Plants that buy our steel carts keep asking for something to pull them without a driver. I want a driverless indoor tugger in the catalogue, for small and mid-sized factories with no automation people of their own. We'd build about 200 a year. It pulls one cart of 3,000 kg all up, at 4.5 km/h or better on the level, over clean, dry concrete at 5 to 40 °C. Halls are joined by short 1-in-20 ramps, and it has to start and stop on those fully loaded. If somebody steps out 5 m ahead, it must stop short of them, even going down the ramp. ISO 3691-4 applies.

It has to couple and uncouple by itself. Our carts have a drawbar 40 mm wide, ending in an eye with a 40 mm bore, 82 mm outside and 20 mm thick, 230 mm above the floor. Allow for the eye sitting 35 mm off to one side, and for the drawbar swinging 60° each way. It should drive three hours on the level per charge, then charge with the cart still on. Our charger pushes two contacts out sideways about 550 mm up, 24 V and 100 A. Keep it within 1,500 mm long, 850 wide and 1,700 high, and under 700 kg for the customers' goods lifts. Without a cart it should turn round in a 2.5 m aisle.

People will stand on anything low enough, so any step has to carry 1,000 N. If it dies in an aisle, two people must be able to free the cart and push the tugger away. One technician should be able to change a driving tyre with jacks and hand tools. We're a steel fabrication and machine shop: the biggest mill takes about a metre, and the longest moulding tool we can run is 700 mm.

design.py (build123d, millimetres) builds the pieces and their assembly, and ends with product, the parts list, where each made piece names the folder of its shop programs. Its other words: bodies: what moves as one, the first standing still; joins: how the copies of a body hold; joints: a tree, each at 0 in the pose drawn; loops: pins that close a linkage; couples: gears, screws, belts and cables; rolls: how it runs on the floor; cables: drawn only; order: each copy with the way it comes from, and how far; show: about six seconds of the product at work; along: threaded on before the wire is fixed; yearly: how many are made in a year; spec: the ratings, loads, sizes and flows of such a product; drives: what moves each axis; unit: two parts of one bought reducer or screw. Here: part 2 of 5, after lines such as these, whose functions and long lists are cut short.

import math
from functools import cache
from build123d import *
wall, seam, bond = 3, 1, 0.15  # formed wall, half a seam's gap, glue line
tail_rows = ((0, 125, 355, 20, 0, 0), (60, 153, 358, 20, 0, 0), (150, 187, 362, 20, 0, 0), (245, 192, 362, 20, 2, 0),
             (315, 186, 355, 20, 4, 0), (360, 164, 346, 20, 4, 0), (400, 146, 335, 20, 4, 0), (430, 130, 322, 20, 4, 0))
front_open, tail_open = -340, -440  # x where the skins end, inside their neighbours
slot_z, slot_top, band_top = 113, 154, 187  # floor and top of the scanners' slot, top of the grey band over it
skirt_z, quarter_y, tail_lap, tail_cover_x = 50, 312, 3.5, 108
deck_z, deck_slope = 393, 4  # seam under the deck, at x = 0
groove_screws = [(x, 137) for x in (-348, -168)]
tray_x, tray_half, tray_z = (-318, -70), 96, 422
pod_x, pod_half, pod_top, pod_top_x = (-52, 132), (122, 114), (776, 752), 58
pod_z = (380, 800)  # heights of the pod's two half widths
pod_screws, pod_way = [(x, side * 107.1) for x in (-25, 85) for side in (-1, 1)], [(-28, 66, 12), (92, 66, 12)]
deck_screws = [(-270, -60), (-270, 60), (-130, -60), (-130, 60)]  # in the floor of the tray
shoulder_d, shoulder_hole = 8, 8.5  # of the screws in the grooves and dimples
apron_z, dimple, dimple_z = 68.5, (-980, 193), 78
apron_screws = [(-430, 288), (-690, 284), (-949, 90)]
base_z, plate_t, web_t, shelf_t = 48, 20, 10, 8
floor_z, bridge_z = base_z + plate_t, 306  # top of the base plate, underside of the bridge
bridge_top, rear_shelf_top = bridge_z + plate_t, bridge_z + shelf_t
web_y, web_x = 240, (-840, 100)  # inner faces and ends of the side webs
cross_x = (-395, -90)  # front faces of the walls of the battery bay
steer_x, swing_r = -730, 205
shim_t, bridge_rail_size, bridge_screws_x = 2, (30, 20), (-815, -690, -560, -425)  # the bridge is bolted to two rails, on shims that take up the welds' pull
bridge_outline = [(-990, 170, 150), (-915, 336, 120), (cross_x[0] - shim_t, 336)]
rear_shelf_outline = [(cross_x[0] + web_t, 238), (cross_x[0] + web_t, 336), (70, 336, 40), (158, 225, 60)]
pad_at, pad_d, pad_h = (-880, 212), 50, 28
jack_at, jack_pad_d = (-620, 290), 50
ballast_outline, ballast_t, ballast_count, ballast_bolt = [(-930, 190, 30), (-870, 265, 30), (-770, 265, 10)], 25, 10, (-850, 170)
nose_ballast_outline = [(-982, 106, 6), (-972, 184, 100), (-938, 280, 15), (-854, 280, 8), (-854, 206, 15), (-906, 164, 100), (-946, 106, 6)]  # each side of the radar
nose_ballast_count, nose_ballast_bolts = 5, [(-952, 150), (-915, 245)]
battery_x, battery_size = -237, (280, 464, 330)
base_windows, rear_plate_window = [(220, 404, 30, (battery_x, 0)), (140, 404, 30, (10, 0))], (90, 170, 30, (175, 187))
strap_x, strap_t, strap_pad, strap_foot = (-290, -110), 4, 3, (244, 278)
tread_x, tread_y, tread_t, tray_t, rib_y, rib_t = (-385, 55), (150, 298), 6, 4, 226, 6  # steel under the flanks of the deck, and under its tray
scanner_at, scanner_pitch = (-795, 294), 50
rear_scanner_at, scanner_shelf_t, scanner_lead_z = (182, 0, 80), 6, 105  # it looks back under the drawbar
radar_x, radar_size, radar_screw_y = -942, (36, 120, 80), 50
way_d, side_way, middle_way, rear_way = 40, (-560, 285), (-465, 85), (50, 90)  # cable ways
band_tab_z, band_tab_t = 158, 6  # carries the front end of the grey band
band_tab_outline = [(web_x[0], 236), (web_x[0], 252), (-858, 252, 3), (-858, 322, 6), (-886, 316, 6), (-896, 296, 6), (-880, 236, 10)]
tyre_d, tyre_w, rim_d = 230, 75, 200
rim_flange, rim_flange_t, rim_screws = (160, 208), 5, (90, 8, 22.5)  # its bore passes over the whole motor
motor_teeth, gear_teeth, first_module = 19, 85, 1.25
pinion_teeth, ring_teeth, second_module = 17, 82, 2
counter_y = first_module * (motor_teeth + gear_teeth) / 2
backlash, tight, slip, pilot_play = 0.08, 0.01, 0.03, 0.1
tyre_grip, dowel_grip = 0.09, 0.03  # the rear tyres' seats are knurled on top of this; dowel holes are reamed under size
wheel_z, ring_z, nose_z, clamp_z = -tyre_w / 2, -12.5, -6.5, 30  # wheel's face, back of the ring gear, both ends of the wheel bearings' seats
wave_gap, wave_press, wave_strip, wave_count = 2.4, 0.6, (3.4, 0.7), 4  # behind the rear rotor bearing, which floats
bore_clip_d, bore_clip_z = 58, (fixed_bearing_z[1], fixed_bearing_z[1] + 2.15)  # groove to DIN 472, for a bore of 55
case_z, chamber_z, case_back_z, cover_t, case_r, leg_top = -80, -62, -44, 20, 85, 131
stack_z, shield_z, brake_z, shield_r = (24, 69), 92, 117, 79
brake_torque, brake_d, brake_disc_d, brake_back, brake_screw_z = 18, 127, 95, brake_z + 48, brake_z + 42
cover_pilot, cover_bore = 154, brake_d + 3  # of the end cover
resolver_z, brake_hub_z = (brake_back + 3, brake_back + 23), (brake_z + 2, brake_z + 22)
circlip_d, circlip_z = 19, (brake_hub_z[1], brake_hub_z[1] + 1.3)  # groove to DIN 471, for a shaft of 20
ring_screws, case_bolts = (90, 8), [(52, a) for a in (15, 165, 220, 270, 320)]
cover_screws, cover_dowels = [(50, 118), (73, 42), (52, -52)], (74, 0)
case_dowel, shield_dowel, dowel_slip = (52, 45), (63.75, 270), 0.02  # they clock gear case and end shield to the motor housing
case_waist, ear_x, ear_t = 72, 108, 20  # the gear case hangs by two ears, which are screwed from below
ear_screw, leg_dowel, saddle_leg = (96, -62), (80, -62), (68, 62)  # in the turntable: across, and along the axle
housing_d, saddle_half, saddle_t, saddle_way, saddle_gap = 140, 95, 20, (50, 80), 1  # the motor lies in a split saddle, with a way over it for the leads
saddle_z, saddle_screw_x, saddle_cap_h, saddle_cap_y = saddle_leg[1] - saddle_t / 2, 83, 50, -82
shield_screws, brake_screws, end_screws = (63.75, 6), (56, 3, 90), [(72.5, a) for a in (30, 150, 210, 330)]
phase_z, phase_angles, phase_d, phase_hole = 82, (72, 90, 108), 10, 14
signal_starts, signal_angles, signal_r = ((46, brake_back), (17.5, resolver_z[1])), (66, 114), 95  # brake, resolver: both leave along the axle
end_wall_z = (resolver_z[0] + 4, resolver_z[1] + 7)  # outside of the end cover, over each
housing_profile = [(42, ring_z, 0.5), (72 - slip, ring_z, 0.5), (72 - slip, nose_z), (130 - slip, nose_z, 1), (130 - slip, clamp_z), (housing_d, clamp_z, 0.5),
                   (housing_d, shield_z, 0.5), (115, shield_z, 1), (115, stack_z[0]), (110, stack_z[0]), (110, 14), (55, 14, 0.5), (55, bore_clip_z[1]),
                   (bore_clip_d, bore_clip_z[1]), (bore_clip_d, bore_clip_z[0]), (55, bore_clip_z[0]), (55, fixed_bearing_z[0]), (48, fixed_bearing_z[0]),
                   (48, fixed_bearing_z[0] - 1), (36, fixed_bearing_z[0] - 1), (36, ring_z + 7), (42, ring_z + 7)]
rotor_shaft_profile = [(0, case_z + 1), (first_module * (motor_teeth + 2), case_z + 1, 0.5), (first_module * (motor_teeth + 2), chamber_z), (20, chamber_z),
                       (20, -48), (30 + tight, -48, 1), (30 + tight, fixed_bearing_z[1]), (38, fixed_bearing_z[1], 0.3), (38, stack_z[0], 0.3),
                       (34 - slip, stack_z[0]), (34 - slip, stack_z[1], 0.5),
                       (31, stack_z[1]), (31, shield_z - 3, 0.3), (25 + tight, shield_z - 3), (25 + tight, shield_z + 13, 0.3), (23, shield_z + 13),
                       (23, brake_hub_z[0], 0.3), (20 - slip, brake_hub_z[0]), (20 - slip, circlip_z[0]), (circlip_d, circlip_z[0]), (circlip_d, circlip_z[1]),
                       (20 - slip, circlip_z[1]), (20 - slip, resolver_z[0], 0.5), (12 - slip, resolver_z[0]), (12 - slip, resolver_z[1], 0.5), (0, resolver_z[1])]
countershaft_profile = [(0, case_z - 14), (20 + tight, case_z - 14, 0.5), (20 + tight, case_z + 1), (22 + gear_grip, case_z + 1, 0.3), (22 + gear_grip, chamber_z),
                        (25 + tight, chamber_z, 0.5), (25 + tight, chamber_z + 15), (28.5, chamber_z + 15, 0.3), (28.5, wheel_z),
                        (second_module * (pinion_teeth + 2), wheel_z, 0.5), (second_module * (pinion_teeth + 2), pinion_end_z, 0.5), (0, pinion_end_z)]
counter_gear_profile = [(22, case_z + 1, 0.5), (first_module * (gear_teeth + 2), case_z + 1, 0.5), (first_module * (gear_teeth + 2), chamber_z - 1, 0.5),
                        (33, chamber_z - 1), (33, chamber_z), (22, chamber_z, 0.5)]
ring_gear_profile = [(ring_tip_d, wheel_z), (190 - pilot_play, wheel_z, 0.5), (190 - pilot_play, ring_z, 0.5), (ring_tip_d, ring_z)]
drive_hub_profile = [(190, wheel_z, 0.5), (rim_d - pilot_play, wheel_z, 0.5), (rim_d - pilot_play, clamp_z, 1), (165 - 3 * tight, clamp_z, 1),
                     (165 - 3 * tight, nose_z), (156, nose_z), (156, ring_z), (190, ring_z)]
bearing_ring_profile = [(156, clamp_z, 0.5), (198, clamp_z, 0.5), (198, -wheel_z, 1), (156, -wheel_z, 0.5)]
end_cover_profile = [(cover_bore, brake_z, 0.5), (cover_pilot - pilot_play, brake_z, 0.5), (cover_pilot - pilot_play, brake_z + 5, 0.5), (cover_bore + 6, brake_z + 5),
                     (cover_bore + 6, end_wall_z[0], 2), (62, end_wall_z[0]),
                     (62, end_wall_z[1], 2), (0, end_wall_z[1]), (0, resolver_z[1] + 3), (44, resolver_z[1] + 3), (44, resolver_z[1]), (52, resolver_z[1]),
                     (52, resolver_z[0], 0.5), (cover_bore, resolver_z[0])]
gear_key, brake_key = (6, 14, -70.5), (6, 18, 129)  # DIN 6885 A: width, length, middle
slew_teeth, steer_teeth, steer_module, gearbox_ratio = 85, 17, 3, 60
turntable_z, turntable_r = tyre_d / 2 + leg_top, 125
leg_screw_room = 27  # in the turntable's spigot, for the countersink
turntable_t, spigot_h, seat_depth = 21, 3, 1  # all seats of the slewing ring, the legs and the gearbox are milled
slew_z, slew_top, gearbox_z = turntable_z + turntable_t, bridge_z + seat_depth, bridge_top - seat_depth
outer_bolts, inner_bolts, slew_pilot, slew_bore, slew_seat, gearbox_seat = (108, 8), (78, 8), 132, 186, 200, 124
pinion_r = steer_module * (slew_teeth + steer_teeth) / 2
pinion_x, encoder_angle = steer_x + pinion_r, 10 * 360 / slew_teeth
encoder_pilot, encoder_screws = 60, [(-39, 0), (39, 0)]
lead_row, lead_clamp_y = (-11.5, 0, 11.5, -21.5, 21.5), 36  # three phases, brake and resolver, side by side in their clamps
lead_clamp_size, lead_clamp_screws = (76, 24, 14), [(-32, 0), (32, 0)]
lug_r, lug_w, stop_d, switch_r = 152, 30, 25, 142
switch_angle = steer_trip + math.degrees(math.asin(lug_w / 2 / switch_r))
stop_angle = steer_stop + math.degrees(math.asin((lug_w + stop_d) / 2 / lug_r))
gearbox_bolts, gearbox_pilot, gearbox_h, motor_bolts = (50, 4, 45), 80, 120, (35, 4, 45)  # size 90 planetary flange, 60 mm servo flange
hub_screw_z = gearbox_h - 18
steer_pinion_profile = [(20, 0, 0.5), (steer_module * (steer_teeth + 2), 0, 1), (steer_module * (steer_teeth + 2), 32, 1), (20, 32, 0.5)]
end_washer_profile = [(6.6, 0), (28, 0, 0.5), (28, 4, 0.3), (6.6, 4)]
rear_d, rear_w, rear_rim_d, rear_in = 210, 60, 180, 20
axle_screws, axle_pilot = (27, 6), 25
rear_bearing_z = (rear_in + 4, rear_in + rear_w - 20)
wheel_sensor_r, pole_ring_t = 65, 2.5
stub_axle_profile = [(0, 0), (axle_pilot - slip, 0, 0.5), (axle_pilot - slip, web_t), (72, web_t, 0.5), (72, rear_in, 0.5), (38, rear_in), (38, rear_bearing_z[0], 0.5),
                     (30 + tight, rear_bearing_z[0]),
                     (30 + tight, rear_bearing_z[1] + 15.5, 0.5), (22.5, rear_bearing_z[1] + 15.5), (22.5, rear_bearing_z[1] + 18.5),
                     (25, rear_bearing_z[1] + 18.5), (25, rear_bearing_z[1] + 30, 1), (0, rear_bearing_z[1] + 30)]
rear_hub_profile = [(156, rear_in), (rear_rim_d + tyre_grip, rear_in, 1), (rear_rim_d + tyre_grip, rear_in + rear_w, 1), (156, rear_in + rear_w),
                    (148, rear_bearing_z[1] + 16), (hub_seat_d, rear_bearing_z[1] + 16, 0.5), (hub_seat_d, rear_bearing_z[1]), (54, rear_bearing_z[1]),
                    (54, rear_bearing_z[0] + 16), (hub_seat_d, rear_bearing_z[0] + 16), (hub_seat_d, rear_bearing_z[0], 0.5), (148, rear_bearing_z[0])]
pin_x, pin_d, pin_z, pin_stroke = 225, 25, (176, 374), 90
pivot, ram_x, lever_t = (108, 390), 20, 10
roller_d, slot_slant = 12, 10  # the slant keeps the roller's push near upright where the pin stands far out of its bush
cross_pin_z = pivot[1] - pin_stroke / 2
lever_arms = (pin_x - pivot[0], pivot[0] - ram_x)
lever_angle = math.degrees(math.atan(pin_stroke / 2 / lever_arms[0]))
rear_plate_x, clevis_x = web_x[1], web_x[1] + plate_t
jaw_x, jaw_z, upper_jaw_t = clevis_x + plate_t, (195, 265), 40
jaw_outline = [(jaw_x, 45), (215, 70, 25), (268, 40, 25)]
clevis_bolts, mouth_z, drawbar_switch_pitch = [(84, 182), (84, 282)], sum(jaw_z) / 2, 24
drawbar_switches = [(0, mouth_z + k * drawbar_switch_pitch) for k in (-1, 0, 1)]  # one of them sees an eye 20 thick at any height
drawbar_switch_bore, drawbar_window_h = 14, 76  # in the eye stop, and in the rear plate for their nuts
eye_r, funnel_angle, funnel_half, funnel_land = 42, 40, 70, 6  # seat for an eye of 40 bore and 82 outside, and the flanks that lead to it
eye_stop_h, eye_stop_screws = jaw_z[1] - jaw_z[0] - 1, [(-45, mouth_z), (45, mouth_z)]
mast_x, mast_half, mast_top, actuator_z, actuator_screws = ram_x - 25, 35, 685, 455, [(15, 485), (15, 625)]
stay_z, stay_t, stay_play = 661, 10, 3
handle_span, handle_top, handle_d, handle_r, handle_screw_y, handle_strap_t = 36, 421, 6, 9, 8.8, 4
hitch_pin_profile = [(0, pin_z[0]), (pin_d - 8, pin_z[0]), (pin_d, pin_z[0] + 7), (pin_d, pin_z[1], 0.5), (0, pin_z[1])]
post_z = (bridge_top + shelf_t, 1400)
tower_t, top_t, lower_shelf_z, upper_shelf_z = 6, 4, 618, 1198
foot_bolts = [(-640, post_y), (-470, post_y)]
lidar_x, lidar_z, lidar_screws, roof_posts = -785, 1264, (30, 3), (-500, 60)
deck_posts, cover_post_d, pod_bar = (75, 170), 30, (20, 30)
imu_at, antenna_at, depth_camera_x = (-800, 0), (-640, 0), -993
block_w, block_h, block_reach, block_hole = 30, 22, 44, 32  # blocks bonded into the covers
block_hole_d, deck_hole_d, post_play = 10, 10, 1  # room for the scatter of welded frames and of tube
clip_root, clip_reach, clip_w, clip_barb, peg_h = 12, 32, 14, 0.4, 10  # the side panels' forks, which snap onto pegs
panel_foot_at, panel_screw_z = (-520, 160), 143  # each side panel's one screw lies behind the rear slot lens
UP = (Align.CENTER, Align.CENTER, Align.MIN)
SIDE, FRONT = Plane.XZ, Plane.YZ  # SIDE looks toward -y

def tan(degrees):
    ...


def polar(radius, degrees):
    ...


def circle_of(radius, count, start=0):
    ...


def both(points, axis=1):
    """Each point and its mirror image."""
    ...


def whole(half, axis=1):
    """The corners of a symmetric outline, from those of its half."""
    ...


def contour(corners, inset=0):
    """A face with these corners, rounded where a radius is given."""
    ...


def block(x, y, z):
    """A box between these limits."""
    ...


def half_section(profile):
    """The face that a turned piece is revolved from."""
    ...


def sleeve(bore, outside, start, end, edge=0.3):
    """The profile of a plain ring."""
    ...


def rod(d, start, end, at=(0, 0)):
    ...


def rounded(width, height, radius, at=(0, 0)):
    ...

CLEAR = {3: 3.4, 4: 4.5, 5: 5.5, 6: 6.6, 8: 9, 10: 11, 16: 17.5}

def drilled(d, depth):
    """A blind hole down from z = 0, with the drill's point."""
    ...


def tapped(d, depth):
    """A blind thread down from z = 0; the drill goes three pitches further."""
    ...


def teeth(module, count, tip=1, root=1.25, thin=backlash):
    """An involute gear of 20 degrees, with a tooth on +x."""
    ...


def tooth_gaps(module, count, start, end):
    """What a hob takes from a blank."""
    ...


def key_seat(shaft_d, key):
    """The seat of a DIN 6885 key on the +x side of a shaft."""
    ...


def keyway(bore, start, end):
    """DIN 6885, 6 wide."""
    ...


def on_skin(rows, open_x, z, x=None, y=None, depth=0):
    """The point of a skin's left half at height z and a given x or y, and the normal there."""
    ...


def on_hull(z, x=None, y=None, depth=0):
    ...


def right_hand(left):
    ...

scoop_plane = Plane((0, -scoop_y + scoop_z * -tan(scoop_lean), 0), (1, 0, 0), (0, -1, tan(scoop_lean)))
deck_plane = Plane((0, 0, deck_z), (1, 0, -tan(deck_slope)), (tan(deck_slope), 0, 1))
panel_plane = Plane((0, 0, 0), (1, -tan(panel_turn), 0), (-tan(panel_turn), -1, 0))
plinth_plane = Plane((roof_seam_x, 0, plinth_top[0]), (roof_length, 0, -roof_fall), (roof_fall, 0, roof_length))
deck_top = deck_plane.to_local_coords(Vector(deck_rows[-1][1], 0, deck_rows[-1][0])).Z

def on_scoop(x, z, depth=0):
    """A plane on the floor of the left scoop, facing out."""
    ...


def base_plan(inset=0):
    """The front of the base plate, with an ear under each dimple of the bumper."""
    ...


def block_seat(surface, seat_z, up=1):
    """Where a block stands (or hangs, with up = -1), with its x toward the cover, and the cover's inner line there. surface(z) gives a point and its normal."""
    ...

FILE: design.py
def scoop_surface(x):
    return lambda z: (on_scoop(x, z, wall).origin, scoop_plane.z_dir)


def hull_surface(**where):
    return lambda z: on_hull(z, depth=wall, **where)


def tail_surface(depth=wall, **where):
    return lambda z: on_skin(tail_rows, tail_open, z, depth=depth, **where)


clip_seats = {"side panel clip": [block_seat(hull_surface(x=x), bridge_top) for x in (-640, -440)],
              "band clip": [block_seat(hull_surface(x=-890), band_tab_z + band_tab_t)]}
panel_foot_seat = block_seat(hull_surface(x=panel_foot_at[0]), panel_foot_at[1])
block_seats = {  # on the left; the right ones mirror them
    "Nose block": [block_seat(hull_surface(y=130), bridge_top)],
    "Cheek block": [block_seat(hull_surface(x=-810), bridge_top)],
    "Quarter block": [block_seat(tail_surface(x=-330), rear_shelf_top)],
    "Haunch block": [block_seat(tail_surface(x=10), rear_shelf_top)],
    "Tail block": [block_seat(tail_surface(wall + tail_lap, y=170), rear_shelf_top)],
    "Scoop block": [block_seat(scoop_surface(x), lower_shelf_z + tower_t) for x in (-690, -450)],
    "Upper scoop block": [block_seat(scoop_surface(x), upper_shelf_z, up=-1) for x in (-600, -450)],  # under the shelf, where a key reaches from the hatch
    "Lower fascia block": [block_seat(hull_surface(y=110), lower_shelf_z + tower_t)],
    "Upper fascia block": [block_seat(hull_surface(y=90), upper_shelf_z + tower_t)]}


def mirrored(plane):
    """The match on the right of a plane on the left."""
    return Plane(*[both([tuple(v)])[0] for v in (plane.origin, plane.x_dir, plane.z_dir)])


def block_planes(name):
    return [plane for left, _ in block_seats[name] for plane in (left, mirrored(left))]


def block_holes(*names):
    return [tuple(p.from_local_coords((-block_hole, 0, 0)))[:2] for name in names for p in block_planes(name)]


def bonding_pad(line, back, crown=0):
    """A block whose face follows its cover. back: the other corners of its side; crown: the radius of its face from above, where the cover turns a corner."""
    with BuildPart(mode=Mode.PRIVATE) as pad:
        with BuildSketch(SIDE):
            with BuildLine():
                Spline(*line)
                Polyline(line[-1], (line[-1][0] - 5, block_h), *back, line[0])
            make_face()
        extrude(amount=block_w / 2, both=True)
        if crown:
            with BuildSketch(SIDE):
                with BuildLine():
                    Spline(*line)
                    Polyline(line[-1], (10, block_h), (10, 0), line[0])
                make_face()
            revolve(axis=Axis((-crown, 0, 0), (0, 0, 1)), mode=Mode.SUBTRACT)
    return pad.part


def cover_block(name):
    with BuildPart() as piece:
        add(bonding_pad(block_seats[name][0][1], [(-20, 8), (-block_reach, 8), (-block_reach, 0)]))
        fillet(piece.edges().filter_by(Axis.Z).group_by(Axis.X)[0], 8)
        with Locations((-block_hole, 0)):
            Hole(block_hole_d / 2)
    return piece.part


def peg_plane(name):
    """The axis of a left clip's peg, in the clip's coordinates, with x the way that the side panel comes off."""
    seat = clip_seats[name][0][0]
    way = seat.to_local_coords(seat.origin + panel_plane.z_dir)
    return Plane(Vector(-clip_root, 0, 0) - way * clip_reach, way, (0, 0, 1))


def pegs(name):
    return [at for seat, _ in clip_seats[name] for at in both([tuple(seat.from_local_coords(peg_plane(name).origin))[:2]])[::-1]]


@cache
def panel_clip(name, crown=0):
    """A fork that slides under its peg's head and snaps round the shoulder; it lets go at about 30 N."""
    throat = shoulder_d - 2 * clip_barb
    with BuildPart() as clip:
        add(bonding_pad(clip_seats[name][0][1], [(-clip_root - 4, 8), (-clip_root - 4, 0)], crown))
        with BuildSketch(peg_plane(name)):
            add(contour(whole([(clip_reach + 2, clip_w / 2), (-9, clip_w / 2), (-9, clip_w / 2 - 1.2), (-3, throat / 2), (0, throat / 2), (0, 1), (clip_reach - 8, 1)])))
            Circle((shoulder_d + 0.3) / 2, mode=Mode.SUBTRACT)
        extrude(amount=8)
    return clip.part


def make_left_side_panel_clip():
    return panel_clip("side panel clip")


def make_right_side_panel_clip():
    return right_hand(make_left_side_panel_clip())


def make_left_band_clip():
    return panel_clip("band clip", crown=105)


def make_right_band_clip():
    return right_hand(make_left_band_clip())


panel_screw_plane = Plane((panel_foot_seat[0].origin.X, -web_y - web_t, panel_screw_z), (1, 0, 0), (0, -1, 0))  # on the left side web


def make_side_panel_foot():
    """It reaches in to the side web, and down behind the rear slot lens. With that lens and its one screw out, the side panel comes off by itself."""
    seat, line = panel_foot_seat
    web, _, screw = seat.to_local_coords(panel_screw_plane.origin)
    with BuildPart() as foot:
        add(bonding_pad(line, [(-20, 12), (web, 12), (web, screw - 10), (web + 8, screw - 10), (web + 8, -5), (web + 13, 0)]))
        with Locations(Plane((web + 8, 0, screw), z_dir=(1, 0, 0))):
            Hole(block_hole_d / 2, 8)
    return foot.part


def make_nose_block():
    return cover_block("Nose block")


def make_cheek_block():
    return cover_block("Cheek block")


def make_quarter_block():
    return cover_block("Quarter block")


def make_haunch_block():
    return cover_block("Haunch block")


def make_tail_block():
    return cover_block("Tail block")


def make_scoop_block():
    return cover_block("Scoop block")


def make_upper_scoop_block():
    return cover_block("Upper scoop block")


def make_lower_fascia_block():
    return cover_block("Lower fascia block")


def make_upper_fascia_block():
    return cover_block("Upper fascia block")


def post_height(underside, at, foot_z):
    """Of a post up to the sloping underside of a cover, to which it is bonded."""
    return (underside.offset(-bond).origin - Vector(*at, foot_z)).dot(underside.z_dir) / underside.z_dir.Z


roof_post_h = post_height(plinth_plane.offset(-wall), roof_posts, post_z[1] + top_t)
deck_post_h = post_height(deck_plane.offset(deck_top - wall), deck_posts, rear_shelf_top)


def cover_post(height, cover, insert=False):
    with BuildPart() as post:
        Cylinder(cover_post_d / 2, height + 5, align=UP)
        split(bisect_by=Plane((0, 0, height), z_dir=cover.z_dir), keep=Keep.BOTTOM)
        if insert:
            add(drilled(6, 10).rotate(Axis.X, 180), mode=Mode.SUBTRACT)
    return post.part


def make_roof_post():
    return cover_post(roof_post_h, plinth_plane, insert=True)


def make_deck_post():
    return cover_post(deck_post_h, deck_plane)


pod_bar_x = (pod_screws[0][0] - 9, pod_screws[-1][0] + 9)


def make_pod_bar():
    with BuildPart() as bar:
        add(block(pod_bar_x, (-pod_bar[0] / 2, pod_bar[0] / 2), (0, pod_bar[1])))
        with Locations(*[(x, 0) for x, _ in pod_screws[::2]]):
            Hole(6 / 2)
    return bar.part


def make_pod_stay():
    """It drops over the top of the actuator's mast, which then takes a hand's push on the pod."""
    half = pod_half[1] + (pod_half[0] - pod_half[1]) * (pod_z[1] - stay_z - stay_t) / (pod_z[1] - pod_z[0]) - wall - bond
    return plate(contour(whole([(pod_x[0] + wall + bond, half, 7), (mast_x + 14, half, 5)])), stay_t,
                 windows=[rounded(web_t + 2 * stay_play, 2 * mast_half + 2 * stay_play, 2, (mast_x - web_t / 2, 0))])


tall_spacer_profile = sleeve(CLEAR[6], 14, 0, slot_z - wall - floor_z)


def turned(profile):
    with BuildPart() as piece:
        revolve(half_section(profile), Axis.Z)
    return piece.part


def make_tall_spacer():
    return turned(tall_spacer_profile)


# ================================================================ Chassis
def plate(outline, thickness, holes=(), windows=()):
    """A flat piece on z = 0. holes: (diameter, places); windows: faces."""
    with BuildPart() as piece:
        with BuildSketch():
            add(outline)
            for window in windows:
                add(window, mode=Mode.SUBTRACT)
            for d, places in holes:
                with Locations(*places):
                    Circle(d / 2, mode=Mode.SUBTRACT)
        extrude(amount=thickness)
    return piece.part


def about(centre, places):
    return [(centre[0] + x, centre[1] + y) for x, y in places]


scanner_screws = both([(scanner_at[0] + k * scanner_pitch / 2, scanner_at[1]) for k in (-1, 1)])
strap_screws = both([(x, strap_foot[1] - 12) for x in (strap_x[0] + 30, strap_x[1] - 30)])
rear_scanner_screws = [(rear_scanner_at[0] + k * scanner_pitch / 2, 0) for k in (-1, 1)]
depth_bracket_screws, radar_screws = both([(depth_camera_x + 45, 25)]), both([(radar_x, radar_screw_y)])
encoder_at = about((steer_x, 0), [polar(pinion_r, encoder_angle)])[0]
switch_at, stop_posts = [both(about((steer_x, 0), [polar(radius, 180 - angle)])) for radius, angle in ((switch_r, switch_angle), (lug_r, stop_angle))]
bridge_rail_y, bridge_rail_top = web_y - bridge_rail_size[0] / 2, bridge_z - shim_t
bridge_screws = both([(x, bridge_rail_y) for x in bridge_screws_x])


def make_base_plate():
    with BuildSketch() as outline:
        add(base_plan())
        add(contour(whole([(-370, 346), (-128, 346, 10), (-128, web_y + web_t + 7, 10), (clevis_x + 6, web_y + web_t + 7, 6)])))
    return plate(outline.face(), plate_t, [(2 * swing_r, [(steer_x, 0)]), (6, both([dimple, *apron_screws])), (CLEAR[5], scanner_screws), (CLEAR[10], both([pad_at]))],
                 [rounded(*window) for window in base_windows])


def make_jack_pad():
    """Its hole takes the pin of a toe jack. Two jacks lift the front by 200, off the traction unit."""
    return plate(Face(Wire.make_circle(jack_pad_d / 2)), shelf_t, [(16, [(0, 0)])])


def make_side_web():
    axle = (0, rear_d / 2)
    windows = [rounded(120, 60, 20, (x, 220)) for x in (-740, -480, 10)]  # cable ways and hand holes
    outline = [(web_x[0], floor_z), (web_x[1], floor_z), (web_x[1], bridge_z), (cross_x[0], bridge_z), (cross_x[0], bridge_rail_top), (web_x[0], bridge_rail_top)]
    return plate(contour(outline), web_t, [(axle_pilot, [axle]), (6, [*about(axle, circle_of(*axle_screws)), (panel_screw_plane.origin.X, panel_screw_z)]),
                                           (12, about(axle, [(0, wheel_sensor_r)]))], windows)


bridge_rail_x = (web_x[0] + 5, cross_x[0])


def make_bridge_rail():
    width, height = bridge_rail_size
    with BuildPart() as rail:
        add(block(bridge_rail_x, (-width / 2, width / 2), (-height, 0)))
        with Locations(*[(x, 0) for x in bridge_screws_x]):
            Hole(10 / 2)
    return rail.part


def make_cross_web():
    return plate(contour(whole([(web_y, floor_z), (web_y, bridge_z)], 0)), web_t, windows=[rounded(260, 110, 30, (0, 190))])


def make_rear_plate():
    return plate(contour(whole([(web_y + web_t, floor_z), (web_y + web_t, bridge_z)], 0)), plate_t,
                 [(16, both(clevis_bolts, 0)), (way_d, [(0, scanner_lead_z)])],
                 [rounded(way_d, drawbar_window_h, 18, (0, mouth_z)), *[rounded(*rear_plate_window[:3], at) for at in both(rear_plate_window[3:], 0)]])


def make_scanner_shelf():
    return plate(contour(whole([(clevis_x, 45), (rear_scanner_at[0] + 42, 45, 26)])), scanner_shelf_t, [(CLEAR[5], rear_scanner_screws)])


def bridge_blank():
    return plate(contour(whole(bridge_outline)), plate_t, [
        (slew_pilot, [(steer_x, 0)]), (CLEAR[8], about((steer_x, 0), circle_of(*inner_bolts))), (gearbox_pilot, [(pinion_x, 0)]), (encoder_pilot, [encoder_at]),
        (6, about((pinion_x, 0), circle_of(*gearbox_bolts)) + about(encoder_at, encoder_screws)), (12, switch_at), (16, both([ballast_bolt])),
        (10, both(foot_bolts + nose_ballast_bolts)), (4, depth_bracket_screws), (CLEAR[5], radar_screws), (CLEAR[10], bridge_screws),
        (6, block_holes("Nose block", "Cheek block") + pegs("side panel clip")), (way_d, [middle_way, *both([side_way])])])


def make_bridge():
    """It is machined flat on the table and never welded, so the slewing ring's seat and the centre distance of the steering gears stay as cut."""
    with BuildPart() as bridge:
        add(bridge_blank())
        add(rod(slew_seat, 0, seat_depth, (steer_x, 0)), mode=Mode.SUBTRACT)
        add(rod(gearbox_seat, plate_t - seat_depth, plate_t, (pinion_x, 0)), mode=Mode.SUBTRACT)
        with Locations(*[(x, y, plate_t) for x, y in stop_posts]):
            CounterSinkHole(CLEAR[10] / 2, 22.8 / 2, counter_sink_angle=90)
    return bridge.part


def make_rear_shelf():
    outline = whole([(cross_x[1] + 2, rear_shelf_outline[0][1], 6), *rear_shelf_outline])
    return plate(contour(outline), shelf_t, [(8, strap_screws), (6, block_holes("Quarter block", "Haunch block", "Tail block")), (way_d, both([rear_way]))])


def make_quarter_tab():
    return plate(contour([(-15, 0), (15, 0), (15, 88, 8), (-15, 88, 8)]), shelf_t, [(6, [(0, groove_screws[0][1] - floor_z)])])


def make_band_tab():
    return plate(contour(band_tab_outline), band_tab_t, [(6, pegs("band clip")[1:])])


stop_post_h = bridge_z - turntable_z - 4
stop_post_profile = sleeve(10, stop_d, 0, stop_post_h, 0.5)


def make_stop_post():
    return turned(stop_post_profile)


pad_profile = [(0, 0), (pad_d, 0, 5), (pad_d, pad_h, 0.5), (0, pad_h)]


def make_anti_tip_pad():
    with BuildPart() as pad:
        revolve(half_section(pad_profile), Axis.Z)
        Hole(10 / 2)
    return pad.part


def make_ballast_plate():
    with BuildSketch() as outline:
        add(contour(whole(ballast_outline)))
        with Locations((steer_x, 0)):
            Circle(inner_bolts[0] + 20, mode=Mode.SUBTRACT)
    return plate(outline.face(), ballast_t, [(CLEAR[16], both([ballast_bolt])), (24, bridge_screws[:2])])


def make_nose_ballast_plate():
    """It hangs outside the radar's field, and outside the circle that the traction motor's leads sweep."""
    return plate(contour(nose_ballast_outline), ballast_t, [(CLEAR[10], nose_ballast_bolts)])


def folded(line, thickness, start, end):
    """Sheet along a line of corners in the y-z plane, which is its left face, from x = start to end. Inner bend radius: 1.25 x thickness."""
    ways = [(Vector(b) - Vector(a)).normalized() for a, b in zip(line, line[1:])]
    right = [Vector(w.Y, -w.X) * thickness for w in ways]
    near, far = [line[0]], [tuple(Vector(line[0]) + right[0])[:2]]
    for k, corner in enumerate(line[1:-1]):
        radii = (1.25 * thickness, 2.25 * thickness)[::1 if ways[k].cross(ways[k + 1]).Z > 0 else -1]
        near.append((*corner, radii[0]))
        far.append((*tuple(Vector(corner) + right[k] + right[k + 1])[:2], radii[1]))
    outline = [*near, line[-1], tuple(Vector(line[-1]) + right[-1])[:2], *far[::-1]]
    return Solid.extrude(FRONT.offset(start) * contour(outline), (end - start, 0, 0))


strap_top = floor_z + battery_size[2] + strap_pad + strap_t
strap_line = [(-strap_foot[1], rear_shelf_top + strap_t), (-strap_foot[0], rear_shelf_top + strap_t), (-strap_foot[0], strap_top),
              (strap_foot[0], strap_top), (strap_foot[0], rear_shelf_top + strap_t), (strap_foot[1], rear_shelf_top + strap_t)]


def make_battery_strap():
    with BuildPart() as strap:
        add(folded(strap_line, strap_t, *strap_x))
        with Locations(*[(x, y, rear_shelf_top) for x, y in strap_screws]):
            Cylinder(CLEAR[8] / 2, 20, mode=Mode.SUBTRACT)
    return strap.part


deck_stud_profile = sleeve(6, 16, 0, tray_z - wall - strap_top)


def make_deck_stud():
    return turned(deck_stud_profile)


tread_plane = deck_plane.offset(deck_top - wall - bond - tread_t)  # underside of the tread plates


def on_tread(x, y=0):
    return Vector(x, y, tread_plane.origin.Z - (x - tread_plane.origin.X) * tan(deck_slope))

def make_tread_plate():
    """It lies under a flank of the deck, and bears a person who steps there."""
    def flat(x, y):
        return tuple(tread_plane.to_local_coords(on_tread(x, y)))[:2]
    corners = [(*flat(x, y), 10) for x, y in zip((*tread_x, *tread_x[::-1]), sorted(tread_y * 2))]
    return plate(contour(corners), tread_t, [(18, [flat(x, y) for x, y in strap_screws if y > 0])])


tread_leg_x = tread_x[0] + 5


def make_tread_leg():
    """It carries the front end of a tread plate down to the rear shelf, beside the battery."""
    top, inner, outer = on_tread(tread_leg_x + rib_t).Z, tread_y[0] + 5, tread_y[1] - 5
    return plate(contour([(inner, top), (inner, strap_top + 6, 5), (web_y, strap_top, 5), (web_y, rear_shelf_top), (web_y + 30, rear_shelf_top),
                          (web_y + 30, strap_top - 20, 10), (outer, strap_top + 6, 5), (outer, top)]), rib_t)


def make_tread_rib():
    """It stands on the battery strap, and by its leg on the rear shelf; the harness passes under its arch."""
    front, rear, arch_z = tread_leg_x + rib_t, tread_x[1] - 5, 372
    return plate(contour([(front, on_tread(front).Z), (front, strap_top), (strap_x[1] + 20, strap_top, 4), (strap_x[1] + 20, arch_z, 8), (rear - 30, arch_z, 15),
                          (rear - 30, rear_shelf_top), (rear, rear_shelf_top), (rear, on_tread(rear).Z)]), rib_t)


def make_tray_plate():
    """It lies under the floor of the tray; its welds round the tops of the deck studs are dressed flush."""
    return plate(contour(whole([(tray_x[0] + 6, tray_half - 6, 12), (tray_x[1] - 6, tray_half - 6, 12)])), tray_t, [(16.4, deck_screws)])


def make_strap_pad():
    return plate(rounded(strap_x[1] - strap_x[0] - 10, 80, 5), strap_pad + 0.6)  # squeezed to the gap


# ================================================================ Traction unit
def radial(radius, angle, z):
    """A plane that looks away from the axle."""
    return Plane((*polar(radius, angle), z), (0, 0, 1), (*polar(1, angle), 0))


dowel_mouths = [Plane((*polar(*case_dowel), nose_z), z_dir=(0, 0, -1)), Plane((*polar(*shield_dowel), shield_z))]  # in the motor housing


def make_motor_housing():
    with BuildPart() as housing:
        revolve(half_section(housing_profile), Axis.Z)
        with Locations(*[polar(*b) for b in case_bolts]):
            add(rod(8, nose_z, 14), mode=Mode.SUBTRACT)
        with Locations(Plane.XY.offset(shield_z)), Locations(*circle_of(*shield_screws)):
            add(tapped(6, 14), mode=Mode.SUBTRACT)
        with Locations(*[radial(50, angle, phase_z) for angle in phase_angles]):
            Cylinder(phase_hole / 2, 30, align=UP, mode=Mode.SUBTRACT)
        with Locations(*dowel_mouths):
            add(drilled(6 - dowel_grip, 12), mode=Mode.SUBTRACT)
    return housing.part


def make_rotor_shaft():
    with BuildPart() as shaft:
        revolve(half_section(rotor_shaft_profile), Axis.Z)
        add(tooth_gaps(first_module, motor_teeth, case_z, chamber_z + 1), mode=Mode.SUBTRACT)
        add(key_seat(20, brake_key), mode=Mode.SUBTRACT)
    return shaft.part


def make_countershaft():
    with BuildPart() as shaft:
        revolve(half_section(countershaft_profile), Axis.Z)
        add(tooth_gaps(second_module, pinion_teeth, wheel_z - 1, ring_z + 2), mode=Mode.SUBTRACT)
        add(key_seat(22, gear_key), mode=Mode.SUBTRACT)
    return shaft.part


def make_counter_gear():
    with BuildPart() as gear:
        revolve(half_section(counter_gear_profile), Axis.Z)
        add(tooth_gaps(first_module, gear_teeth, case_z, chamber_z), mode=Mode.SUBTRACT)
        add(keyway(22, case_z, chamber_z + 1), mode=Mode.SUBTRACT)
    return gear.part


def ring_gear_outline():
    return teeth(second_module, ring_teeth, tip=1.25, root=0.9, thin=-backlash)


def make_ring_gear():
    with BuildPart() as ring:
        revolve(half_section(ring_gear_profile), Axis.Z)
        extrude(Plane.XY.offset(wheel_z) * ring_gear_outline(), amount=ring_z - wheel_z, dir=(0, 0, 1), mode=Mode.SUBTRACT)
        with Locations(Plane.XY.offset(ring_z)), Locations(*circle_of(*ring_screws)):
            add(tapped(5, 13), mode=Mode.SUBTRACT)
    return ring.part


def make_drive_hub():
    with BuildPart() as hub:
        revolve(half_section(drive_hub_profile), Axis.Z)
        with Locations(*circle_of(*ring_screws)):
            Hole(CLEAR[5] / 2)
        with Locations(Plane.XY.offset(clamp_z)), Locations(*circle_of(*rim_screws)):
            add(tapped(6, 15), mode=Mode.SUBTRACT)
    return hub.part


def make_bearing_ring():
    with BuildPart() as ring:
        revolve(half_section(bearing_ring_profile), Axis.Z)
        with Locations(*circle_of(*ring_screws)):
            Hole(CLEAR[5] / 2)
        with Locations(*circle_of(*rim_screws)):
            Hole(CLEAR[6] / 2)
    return ring.part


def make_drive_tyre():
    """Its rim is screwed to the hub and slides off over the motor; gears and wheel bearings stay shut."""
    face = -wheel_z + rim_flange_t
    with BuildPart() as wheel:
        revolve(half_section([(rim_d, wheel_z, 1), (tyre_d, wheel_z, 3), (tyre_d, -wheel_z, 3), (rim_flange[1], -wheel_z), (rim_flange[1], face, 1),
                              (rim_flange[0], face, 0.5), (rim_flange[0], -wheel_z), (rim_d, -wheel_z)]), Axis.Z)
        with Locations(*circle_of(*rim_screws)):
            Hole(CLEAR[6] / 2)
        with Locations(*circle_of(*ring_screws)):  # room for their heads
            Hole(10 / 2)
    return wheel.part


def case_outline(*top):
    """Round under the axle, and waisted above it. top: the corners that end its half."""
    with BuildSketch(mode=Mode.PRIVATE) as outline:
        Circle(case_r)
        add(contour(whole([(case_r, 0), (case_r, 55, 30), (case_waist, 80, 30), *top], 0)))
    return outline.face()


def gear_case_outline():
    return case_outline((case_waist, leg_top - ear_t, 11), (ear_x, leg_top - ear_t, 3), (ear_x, leg_top, 3))


def gear_cover_outline():
    return case_outline((case_waist, leg_top - 1, 3))


def mouths(height, across, along, way=1):
    """Of two upright holes, one on each side of the axle."""
    return [Plane((x, height, along), z_dir=(0, way, 0)) for x in (-across, across)]


leg_dowel_mouth = mouths(leg_top, *leg_dowel)[0]


def make_gear_case():
    """Packed with grease; its faces to the cover and the motor housing take liquid sealant."""
    counter = (0, counter_y)
    with BuildPart() as case:
        extrude(Plane.XY.offset(case_z) * gear_case_outline(), amount=case_back_z - case_z, dir=(0, 0, 1))
        add(rod(2 * case_r, case_back_z, wheel_z - 1))  # seat of the V-ring
        add(rod(141, wheel_z - 1, nose_z))  # clamps the wheel bearings' inner rings
        for room in (rod(114, case_z, chamber_z, counter), rod(38, case_z, chamber_z), rod(34, case_z, nose_z), rod(72, ring_z - 0.5, nose_z),
                     rod(52, chamber_z, chamber_z + 15, counter), rod(45, chamber_z, chamber_z + 16, counter), rod(32, chamber_z, nose_z, counter),
                     rod(42, wheel_z - 1, nose_z, counter)):
            add(room, mode=Mode.SUBTRACT)
        with Locations(*[polar(*b) for b in case_bolts]):
            add(rod(CLEAR[8], case_z, nose_z), mode=Mode.SUBTRACT)
            add(rod(14, case_z, case_z + 16), mode=Mode.SUBTRACT)
        with Locations(*[Plane((x, y, case_z), z_dir=(0, 0, -1)) for x, y in both(cover_screws, 0)]):
            add(tapped(6, 14), mode=Mode.SUBTRACT)
        with Locations(*[Plane((x, y, case_z), z_dir=(0, 0, -1)) for x, y in both([cover_dowels], 0)]):
            add(drilled(6 - dowel_grip, 12), mode=Mode.SUBTRACT)
        with Locations((*polar(*case_dowel), nose_z)):
            add(drilled(6 + dowel_slip, 12), mode=Mode.SUBTRACT)
        with Locations(*mouths(leg_top, *ear_screw)):
            Hole(CLEAR[10] / 2, ear_t)
        with Locations(leg_dowel_mouth):
            add(drilled(6 - dowel_grip, 12), mode=Mode.SUBTRACT)
    return case.part


def make_gear_cover():
    with BuildPart() as cover:
        extrude(Plane.XY.offset(case_z - cover_t) * gear_cover_outline(), amount=cover_t, dir=(0, 0, 1))
        add(rod(47, case_z - 14, case_z, (0, counter_y)), mode=Mode.SUBTRACT)
        add(rod(40, case_z - 15.5, case_z, (0, counter_y)), mode=Mode.SUBTRACT)
        with Locations(*both(cover_screws, 0)):
            Hole(CLEAR[6] / 2, 200)
        with Locations(*both([cover_dowels], 0)):
            Hole((6 + dowel_slip) / 2, 200)
    return cover.part


def make_end_shield():
    with BuildPart() as shield:
        add(rod(2 * shield_r, shield_z, brake_z + 2))
        add(rod(115 - pilot_play, shield_z - 3, shield_z))
        for room in (rod(52, shield_z - 3, shield_z + 12 + wave_gap), rod(44, shield_z, brake_z), rod(cover_pilot, brake_z, brake_z + 2)):
            add(room, mode=Mode.SUBTRACT)
        with Locations(*circle_of(*shield_screws)):
            add(rod(CLEAR[6], shield_z, brake_z), mode=Mode.SUBTRACT)
            add(rod(11, brake_z - 7, brake_z), mode=Mode.SUBTRACT)
        with Locations(Plane.XY.offset(brake_z)):
            with Locations(*circle_of(*brake_screws)):
                add(tapped(6, 15), mode=Mode.SUBTRACT)
            with Locations(*[polar(*s) for s in end_screws]):
                add(tapped(4, 10), mode=Mode.SUBTRACT)
        with Locations(dowel_mouths[1].reverse()):
            add(drilled(6 + dowel_slip, 12), mode=Mode.SUBTRACT)
    return shield.part


def half_clamp(half):
    with BuildSketch(mode=Mode.PRIVATE) as outline:
        add(contour(whole(half, 0)))
        Circle(housing_d / 2, mode=Mode.SUBTRACT)
    return outline.face()


def saddle_outline():
    return half_clamp([(saddle_half, saddle_gap / 2, 2), (saddle_half, leg_top, 2), (saddle_way[0], leg_top, 2), (*saddle_way, 11)])


def saddle_cap_outline():
    return half_clamp([(saddle_half, -saddle_gap / 2, 2), (saddle_half, -saddle_cap_h, 2), (68, -saddle_cap_h, 11), (40, saddle_cap_y, 30)])


saddle_taps = [*mouths(leg_top, *saddle_leg), *mouths(saddle_gap / 2, saddle_screw_x, saddle_leg[1], -1)]
saddle_screw_seats = mouths(-saddle_cap_h, saddle_screw_x, saddle_leg[1], -1)


def make_motor_saddle():
    """It stays on the turntable. The traction unit comes away downward by four screws, the cap's and the ears', and five plugs."""
    with BuildPart() as saddle:
        extrude(Plane.XY.offset(saddle_z) * saddle_outline(), amount=saddle_t, dir=(0, 0, 1))
        with Locations(*saddle_taps):
            add(tapped(10, 23), mode=Mode.SUBTRACT)
    return saddle.part


def make_saddle_cap():
    with BuildPart() as cap:
        extrude(Plane.XY.offset(saddle_z) * saddle_cap_outline(), amount=saddle_t, dir=(0, 0, 1))
        with Locations(*saddle_screw_seats):
            Hole(CLEAR[10] / 2, saddle_cap_h)
    return cap.part


signal_exits = [Plane((*polar(start[0], angle), z)) for start, angle, z in zip(signal_starts, signal_angles, end_wall_z)]  # brake, resolver


def make_end_cover():
    with BuildPart() as cover:
        revolve(half_section(end_cover_profile), Axis.Z)
        with Locations(*[polar(*s) for s in end_screws]):
            add(rod(CLEAR[4], brake_z, brake_z + 5), mode=Mode.SUBTRACT)
        with Locations(*signal_exits):
            Cylinder(8 / 2, 10, mode=Mode.SUBTRACT)
    return cover.part


def make_stator():
    return turned([(70, stack_z[0] - 8), (108, stack_z[0] - 8, 2), (108, stack_z[0]), (115 - slip, stack_z[0]), (115 - slip, stack_z[1]), (108, stack_z[1]),
                   (108, stack_z[1] + 9, 2), (70, stack_z[1] + 9)])


def make_rotor():
    return turned(sleeve(34, 68.6, *stack_z))


def make_brake():
    with BuildPart() as brake:
        revolve(half_section([(42, brake_z), (brake_d, brake_z, 1), (brake_d, brake_back, 1), (42, brake_back), (42, brake_z + 15.3),
                              (brake_disc_d + 2, brake_z + 15.3), (brake_disc_d + 2, brake_z + 4.7), (42, brake_z + 4.7)]), Axis.Z)
        with Locations(Plane.XY.offset(brake_back)), Locations(*circle_of(*brake_screws)):
            CounterBoreHole(CLEAR[6] / 2, 11 / 2, brake_back - brake_screw_z)
    return brake.part


def make_brake_disc():
    """The lined disc slides on its hub's splines, and comes off over the resolver's rotor."""
    with BuildPart() as disc:
        revolve(half_section([(20, brake_hub_z[0], 0.5), (38, brake_hub_z[0]), (38, brake_z + 5), (brake_disc_d, brake_z + 5), (brake_disc_d, brake_z + 15),
                              (38, brake_z + 15), (38, brake_hub_z[1]), (20, brake_hub_z[1], 0.5)]), Axis.Z)
        add(keyway(20, brake_z, brake_z + 30), mode=Mode.SUBTRACT)
    return disc.part


def make_circlip():
    with BuildPart() as clip:
        with BuildSketch():
            with Locations((-0.5, 0)):
                Circle(11.6)
            add(rounded(4, 8, 1.5, (11.5, 0)))  # lugs
            Circle(circlip_d / 2, mode=Mode.SUBTRACT)
            Rectangle(20, 1, align=(Align.MIN, Align.CENTER), mode=Mode.SUBTRACT)
            with Locations(*both([(11.5, 2.2)])):
                Circle(1, mode=Mode.SUBTRACT)
        extrude(amount=1.2)
    return clip.part


def make_bore_circlip():
    with BuildPart() as clip:
        with BuildSketch():
            Circle(bore_clip_d / 2)
            with Locations((1, 0)):
                Circle(25, mode=Mode.SUBTRACT)
            add(rounded(6, 20, 2.5, (24, 0)))  # lugs
            Rectangle(30, 8, align=(Align.MIN, Align.CENTER), mode=Mode.SUBTRACT)
            with Locations(*both([(24, 7)])):
                Circle(1.25, mode=Mode.SUBTRACT)
        extrude(amount=2)
    return clip.part


def make_wave_spring():
    """Drawn free. Its rate is 270 N/mm, so it presses on the bearing's outer ring with 160 N, at 690 MPa."""
    width, strip = wave_strip
    rise = (wave_gap + wave_press - strip) / 2
    with BuildPart() as spring:
        for start in (0, 180):
            loft([Plane((*polar(48 / 2, a), strip / 2 + rise * (1 + math.cos(math.radians(wave_count * a)))), (*polar(1, a), 0), (*polar(1, a - 90), 0))
                  * Face.make_rect(width, strip) for a in range(start, start + 181, 9)])
    return spring.part


def lead_socket(bore, thread_d, depth, collar):
    """It screws into a wall; the notch in its collar keys the lead's plug."""
    with BuildPart() as socket:
        revolve(half_section([(bore, -depth), (thread_d, -depth, 0.5), (thread_d, 0), (collar, 0), (collar, 7, 0.5), (bore, 7)]), Axis.Z)
        add(block((0, collar), (-1, 1), (4, 7)), mode=Mode.SUBTRACT)
    return socket.part


def make_lip_seal():
    """As sold: its lip is 0.6 smaller than the shaft."""
    return turned([(31, 0), (42.1, 0, 0.3), (42.1, 7, 0.3), (31, 7), (29.4, 2.5)])


def make_v_ring():
    """As sold: it is stretched onto its seat, and its lip is bent back by the ring gear."""
    bore, outside, lip_z = 2 * case_r - 2.4, 2 * case_r + 9, wheel_z + 0.8
    return turned([(bore, case_back_z), (outside, case_back_z), (outside, wheel_z - 3.5), (outside - 4, wheel_z - 3), (outside + 5, lip_z - 1),
                   (outside + 4, lip_z), (2 * case_r, wheel_z - 1.5), (bore, wheel_z - 2)])


def tyre(rim, outside, width):
    return turned([(rim, 0, 0.5), (outside, 0, 3), (outside, width, 3), (rim, width, 0.5)])


# ================================================================ Steering
turntable_screws, ear_screws = both([saddle_leg], 0), both([ear_screw], 0)
turntable_holes = both([(30, 0), (75, 0)], 0)  # hold it on the mill, and drain the slewing ring's bore
turntable_clamp_screws, leg_seat_w = about((0, lead_clamp_y), lead_clamp_screws), 80


def turntable_outline():
    with BuildSketch(mode=Mode.PRIVATE) as outline:
        Circle(turntable_r)
        add(rounded(70, lug_w, 2, (-lug_r + 20, 0)))
        add(rounded(52, 38, 6, (0, lead_clamp_y + 9)), mode=Mode.SUBTRACT)  # way for the motor's leads
    return outline.face()


def make_turntable():
    with BuildPart() as table:
        extrude(Plane.XY.offset(-seat_depth) * turntable_outline(), amount=seat_depth + turntable_t + spigot_h, dir=(0, 0, 1))
        with BuildSketch(Plane.XY.offset(turntable_t)):  # seat of the slewing ring, round its spigot
            Circle(2 * turntable_r)
            Circle((slew_bore - pilot_play) / 2, mode=Mode.SUBTRACT)
        extrude(amount=spigot_h, mode=Mode.SUBTRACT)
        with Locations(*[(0, y, -seat_depth) for _, y in (ear_screw, saddle_leg)]):  # seats of gear case and saddle
            Box(2 * turntable_r, leg_seat_w, seat_depth, align=UP, mode=Mode.SUBTRACT)
        with Locations(*circle_of(*outer_bolts)):
            Hole(8 / 2, 50)
        with Locations(*ear_screws):
            Hole(10 / 2, 50)
        with Locations(Plane((*leg_dowel, 0), z_dir=(0, 0, -1))):
            add(drilled(6 + dowel_slip, 12), mode=Mode.SUBTRACT)
        with Locations(*turntable_holes):
            Hole(CLEAR[6] / 2, 50)
        with Locations(Plane.XY.offset(turntable_t)), Locations(*turntable_screws):
            Cylinder(leg_screw_room / 2, spigot_h, align=UP, mode=Mode.SUBTRACT)
            CounterSinkHole(CLEAR[10] / 2, 22.8 / 2, counter_sink_angle=90)
        with Locations(Plane.XY.offset(turntable_t + spigot_h)), Locations(*turntable_clamp_screws):
            add(tapped(4, 10), mode=Mode.SUBTRACT)
    return table.part


def make_lead_clamp():
    with BuildPart() as clamp:
        with BuildSketch():
            RectangleRounded(*lead_clamp_size[:2], 10)
            for k, x in enumerate(lead_row):
                with Locations((x, 0)):
                    Circle((phase_d if k < 3 else 5) / 2, mode=Mode.SUBTRACT)
            with Locations(*lead_clamp_screws):
                Circle(CLEAR[4] / 2, mode=Mode.SUBTRACT)
        extrude(amount=lead_clamp_size[2])
    return clamp.part


def make_slewing_outer_ring():
    with BuildPart() as ring:
        extrude(teeth(steer_module, slew_teeth), amount=32, dir=(0, 0, 1))
        Hole(slew_bore / 2)
        with Locations(Plane.XY.offset(32)), Locations(*circle_of(*outer_bolts)):
            CounterBoreHole(CLEAR[8] / 2, 7, 9)
    return ring.part


def make_slewing_inner_ring():
    top = slew_top - slew_z
    with BuildPart() as ring:
        revolve(half_section([(120, 6, 1), (185.4, 6), (185.4, top, 1), (slew_pilot - 0.1, top), (slew_pilot - 0.1, top + 4, 1), (120, top + 4, 1)]), Axis.Z)
        with Locations(*circle_of(*inner_bolts)):
            add(rod(8, top - 20, top), mode=Mode.SUBTRACT)
    return ring.part


def make_steering_pinion():
    with BuildPart() as pinion:
        revolve(half_section(steer_pinion_profile), Axis.Z)
        add(tooth_gaps(steer_module, steer_teeth, -1, 33), mode=Mode.SUBTRACT)
        add(keyway(20, -1, 33), mode=Mode.SUBTRACT)
    return pinion.part


def make_end_washer():
    return turned(end_washer_profile)


pinion_z, encoder_gear_z = slew_z + 2 - gearbox_z, slew_z + 8 - bridge_top  # from their flanges
hub_screw_plane = Plane((-12, 0, hub_screw_z), z_dir=(-1, 0, 0))


def make_gearbox():
    with BuildPart() as box:
        extrude(rounded(90, 90, 8), amount=10, dir=(0, 0, 1))
        add(rod(gearbox_pilot - slip, -3, gearbox_h - 30))
        extrude(Plane.XY.offset(gearbox_h - 30) * rounded(62, 62, 5), amount=30, dir=(0, 0, 1))
        for room in (rod(25.4, -3, 30), rod(60.4, 30, 60), rod(24.4, 60, gearbox_h), rod(50, gearbox_h - 4, gearbox_h)):
            add(room, mode=Mode.SUBTRACT)
        with Locations(*circle_of(*gearbox_bolts)):
            add(rod(CLEAR[6], 0, 10), mode=Mode.SUBTRACT)
        with Locations(*circle_of(*motor_bolts)):
            add(rod(5, gearbox_h - 13, gearbox_h), mode=Mode.SUBTRACT)
        with Locations(hub_screw_plane):
            Cylinder(6 / 2, 30, align=UP, mode=Mode.SUBTRACT)
    return box.part


def make_gearbox_output():
    with BuildPart() as shaft:
        revolve(half_section([(6, pinion_z + 0.5), (20 - tight, pinion_z + 0.5, 0.5), (20 - tight, pinion_z + 32), (25, pinion_z + 32), (25, 30.2), (60, 30.2), (60, 59.8),
                              (0, 59.8), (0, pinion_z + 20), (6, pinion_z + 20)]), Axis.Z)
        add(key_seat(20, (6, 25, pinion_z + 16)))  # its key
    return shaft.part


def make_gearbox_input():
    with BuildPart() as hub:
        revolve(half_section([(0, 60.2), (24, 60.2), (24, gearbox_h - 6), (14, gearbox_h - 6, 0.5), (14, gearbox_h - 31), (0, gearbox_h - 31)]), Axis.Z)
        add(block((0, 9.3), (-2.5, 2.5), (gearbox_h - 31, gearbox_h)), mode=Mode.SUBTRACT)  # DIN 6885, 5 wide
        with Locations(hub_screw_plane):
            Cylinder(4 / 2, 12, mode=Mode.SUBTRACT)
    return hub.part


def make_steering_motor():
    with BuildPart() as motor:
        extrude(rounded(60, 60, 5), amount=7, dir=(0, 0, 1))
        with BuildSketch(Plane.XY.offset(7)):
            Rectangle(60, 60)
            with Locations(*circle_of(motor_bolts[0] + 4, 4, 45)):
                Circle(10, mode=Mode.SUBTRACT)
        extrude(amount=93)
        add(rod(50 - slip, -3, 0))
        add(rod(54, 100, 124))  # encoder
        for z in (80, 104):  # power and encoder sockets
            add(block((20, 42), (-8, 8), (z, z + 14)))
        add(rod(14.4, -3, 15), mode=Mode.SUBTRACT)
        add(rod(30.4, 15, 85), mode=Mode.SUBTRACT)
        with Locations(*circle_of(*motor_bolts)):
            add(rod(CLEAR[5], 0, 7), mode=Mode.SUBTRACT)
    return motor.part


def make_steering_rotor():
    with BuildPart() as rotor:
        revolve(half_section([(0, -30), (14 - tight, -30, 0.5), (14 - tight, 15.2), (30, 15.2), (30, 84.8), (0, 84.8)]), Axis.Z)
        add(block((4, 9), (-2.5, 2.5), (-28, -8)))  # its key
    return rotor.part


def make_steering_encoder():
    with BuildPart() as encoder:
        extrude(rounded(92, 62, 20), amount=6, dir=(0, 0, 1))
        add(rod(encoder_pilot - pilot_play, -8, 0))
        add(rod(58, 6, 60))
        add(rod(12.4, -8, 10), mode=Mode.SUBTRACT)
        add(rod(30.4, 10, 30), mode=Mode.SUBTRACT)
        with Locations(*encoder_screws):
            Hole(CLEAR[6] / 2)
    return encoder.part


def make_encoder_gear():
    with BuildPart() as gear:
        extrude(Plane.XY.offset(encoder_gear_z) * teeth(steer_module, steer_teeth), amount=16, dir=(0, 0, 1))
        add(rod(12, encoder_gear_z, 10.2))
        add(rod(30, 10.2, 29.8))
    return gear.part


# ================================================================ Rear wheels
bearing_spacer_profile = sleeve(30.2, 38, rear_bearing_z[0] + 16, rear_bearing_z[1])


def make_stub_axle():
    with BuildPart() as axle:
        revolve(half_section(stub_axle_profile), Axis.Z)
        with Locations(Plane.XY.offset(rear_in)), Locations(*circle_of(*axle_screws)):
            CounterSinkHole(CLEAR[6] / 2, 13.5 / 2, web_t, counter_sink_angle=90)
    return axle.part


def make_rear_hub():
    return turned(rear_hub_profile)


def make_bearing_spacer():
    return turned(bearing_spacer_profile)


def make_locknut():
    with BuildPart() as nut:
        revolve(half_section([(25, 0), (34, 0), (38, 2), (38, 11, 0.5), (25, 11)]), Axis.Z)
        with PolarLocations(19, 4):
            Box(4, 5, 30, mode=Mode.SUBTRACT)
    return nut.part


# ================================================================ Hitch
def clevis_blank():
    return plate(rounded(220, 146, 10, (0, 232)), plate_t, [(CLEAR[16], both(clevis_bolts, 0)), (12, drawbar_switches)])


def make_clevis_plate():
    with BuildPart() as clevis:
        add(clevis_blank())
        with Locations(*[Plane((y, z, 0), z_dir=(0, 0, -1)) for y, z in eye_stop_screws]):
            CounterSinkHole(CLEAR[6] / 2, 13.5 / 2, counter_sink_angle=90)
    return clevis.part


def jaw(thickness, hole, flare_z):
    """The edge toward the drawbar is chamfered, to guide the eye in. Both jaws are bored in line after welding; the top seam is dressed flush."""
    with BuildPart() as piece:
        extrude(contour(whole(jaw_outline)), amount=thickness, dir=(0, 0, 1))
        chamfer([e for e in piece.edges().filter_by_position(Axis.Z, flare_z, flare_z) if e.center().X > jaw_x + 1], 6)
        with Locations((pin_x, 0)):
            Hole(hole / 2)
    return piece.part


def make_lower_jaw():
    return jaw(plate_t, pin_d + 1, plate_t)


def make_upper_jaw():
    return jaw(upper_jaw_t, 32, 0)


funnel_root = pin_x - eye_r / math.cos(math.radians(funnel_angle))
funnel_tip = funnel_root + funnel_half * tan(funnel_angle)
eye_stop_outline = whole([(jaw_x, funnel_half + funnel_land), (funnel_tip, funnel_half + funnel_land, 2), (funnel_tip, funnel_half, 2), (funnel_root, 0, eye_r)])
eye_stop_bores, eye_stop_taps = [[Plane((jaw_x, y, z - jaw_z[0]), z_dir=(-1, 0, 0)) for y, z in holes] for holes in (drawbar_switches, eye_stop_screws)]


def make_eye_stop():
    """A funnel that fills the mouth. It slides an eye under the pin from 43 off centre, and leaves a drawbar 40 wide its swing of 70 degrees.

    It is nylon, so that the switches see only the eye, and that only within 3 of its seat.
    """
    with BuildPart() as stop:
        extrude(contour(eye_stop_outline), amount=eye_stop_h, dir=(0, 0, 1))
        with Locations(*eye_stop_bores):
            Hole(drawbar_switch_bore / 2, pin_x - jaw_x)
        with Locations(*eye_stop_taps):
            add(tapped(6, 24), mode=Mode.SUBTRACT)
    return stop.part


pin_bush_profile = sleeve(pin_d + 0.2, 32.09, 0, upper_jaw_t, 0.5)
lever_slot = (lever_t + 0.5, 48)


def make_pin_bush():
    return turned(pin_bush_profile)


def make_hitch_pin():
    with BuildPart() as pin:
        revolve(half_section(hitch_pin_profile), Axis.Z)
        with BuildSketch(FRONT), Locations((0, cross_pin_z)):
            SlotOverall(lever_slot[1], lever_slot[0], rotation=90)
        extrude(amount=pin_d, both=True, mode=Mode.SUBTRACT)
        with Locations(Plane((0, 0, cross_pin_z), z_dir=(0, 1, 0))):
            Hole((8 - dowel_grip) / 2)
        with Locations(*both([(0, handle_screw_y, pin_z[1])])):
            add(tapped(3, 8), mode=Mode.SUBTRACT)
    return pin.part


def make_lever():
    """With the pin down, its nose stays 26 above the upper jaw: room for a finger, to ISO 13854."""
    reach = [arm / math.cos(math.radians(lever_angle)) for arm in lever_arms]
    roll = (reach[0] - lever_arms[0]) / math.cos(math.radians(slot_slant))
    with BuildSketch() as outline:
        add(contour(whole([(-reach[1] - 17, 10.5, 9), (0, 17, 60), (reach[0] + 13, 12, 9)])))
        with Locations(*about((reach[0], 0), [polar(roll / 2, 180 - slot_slant)])):
            SlotCenterToCenter(roll + 2, roller_d + 0.3, rotation=-slot_slant, mode=Mode.SUBTRACT)
        with Locations((-(lever_arms[1] + reach[1]) / 2, 0)):
            SlotCenterToCenter(reach[1] - lever_arms[1] + 2, 8.3, mode=Mode.SUBTRACT)
    return plate(outline.face(), lever_t, [(14, [(0, 0)])])
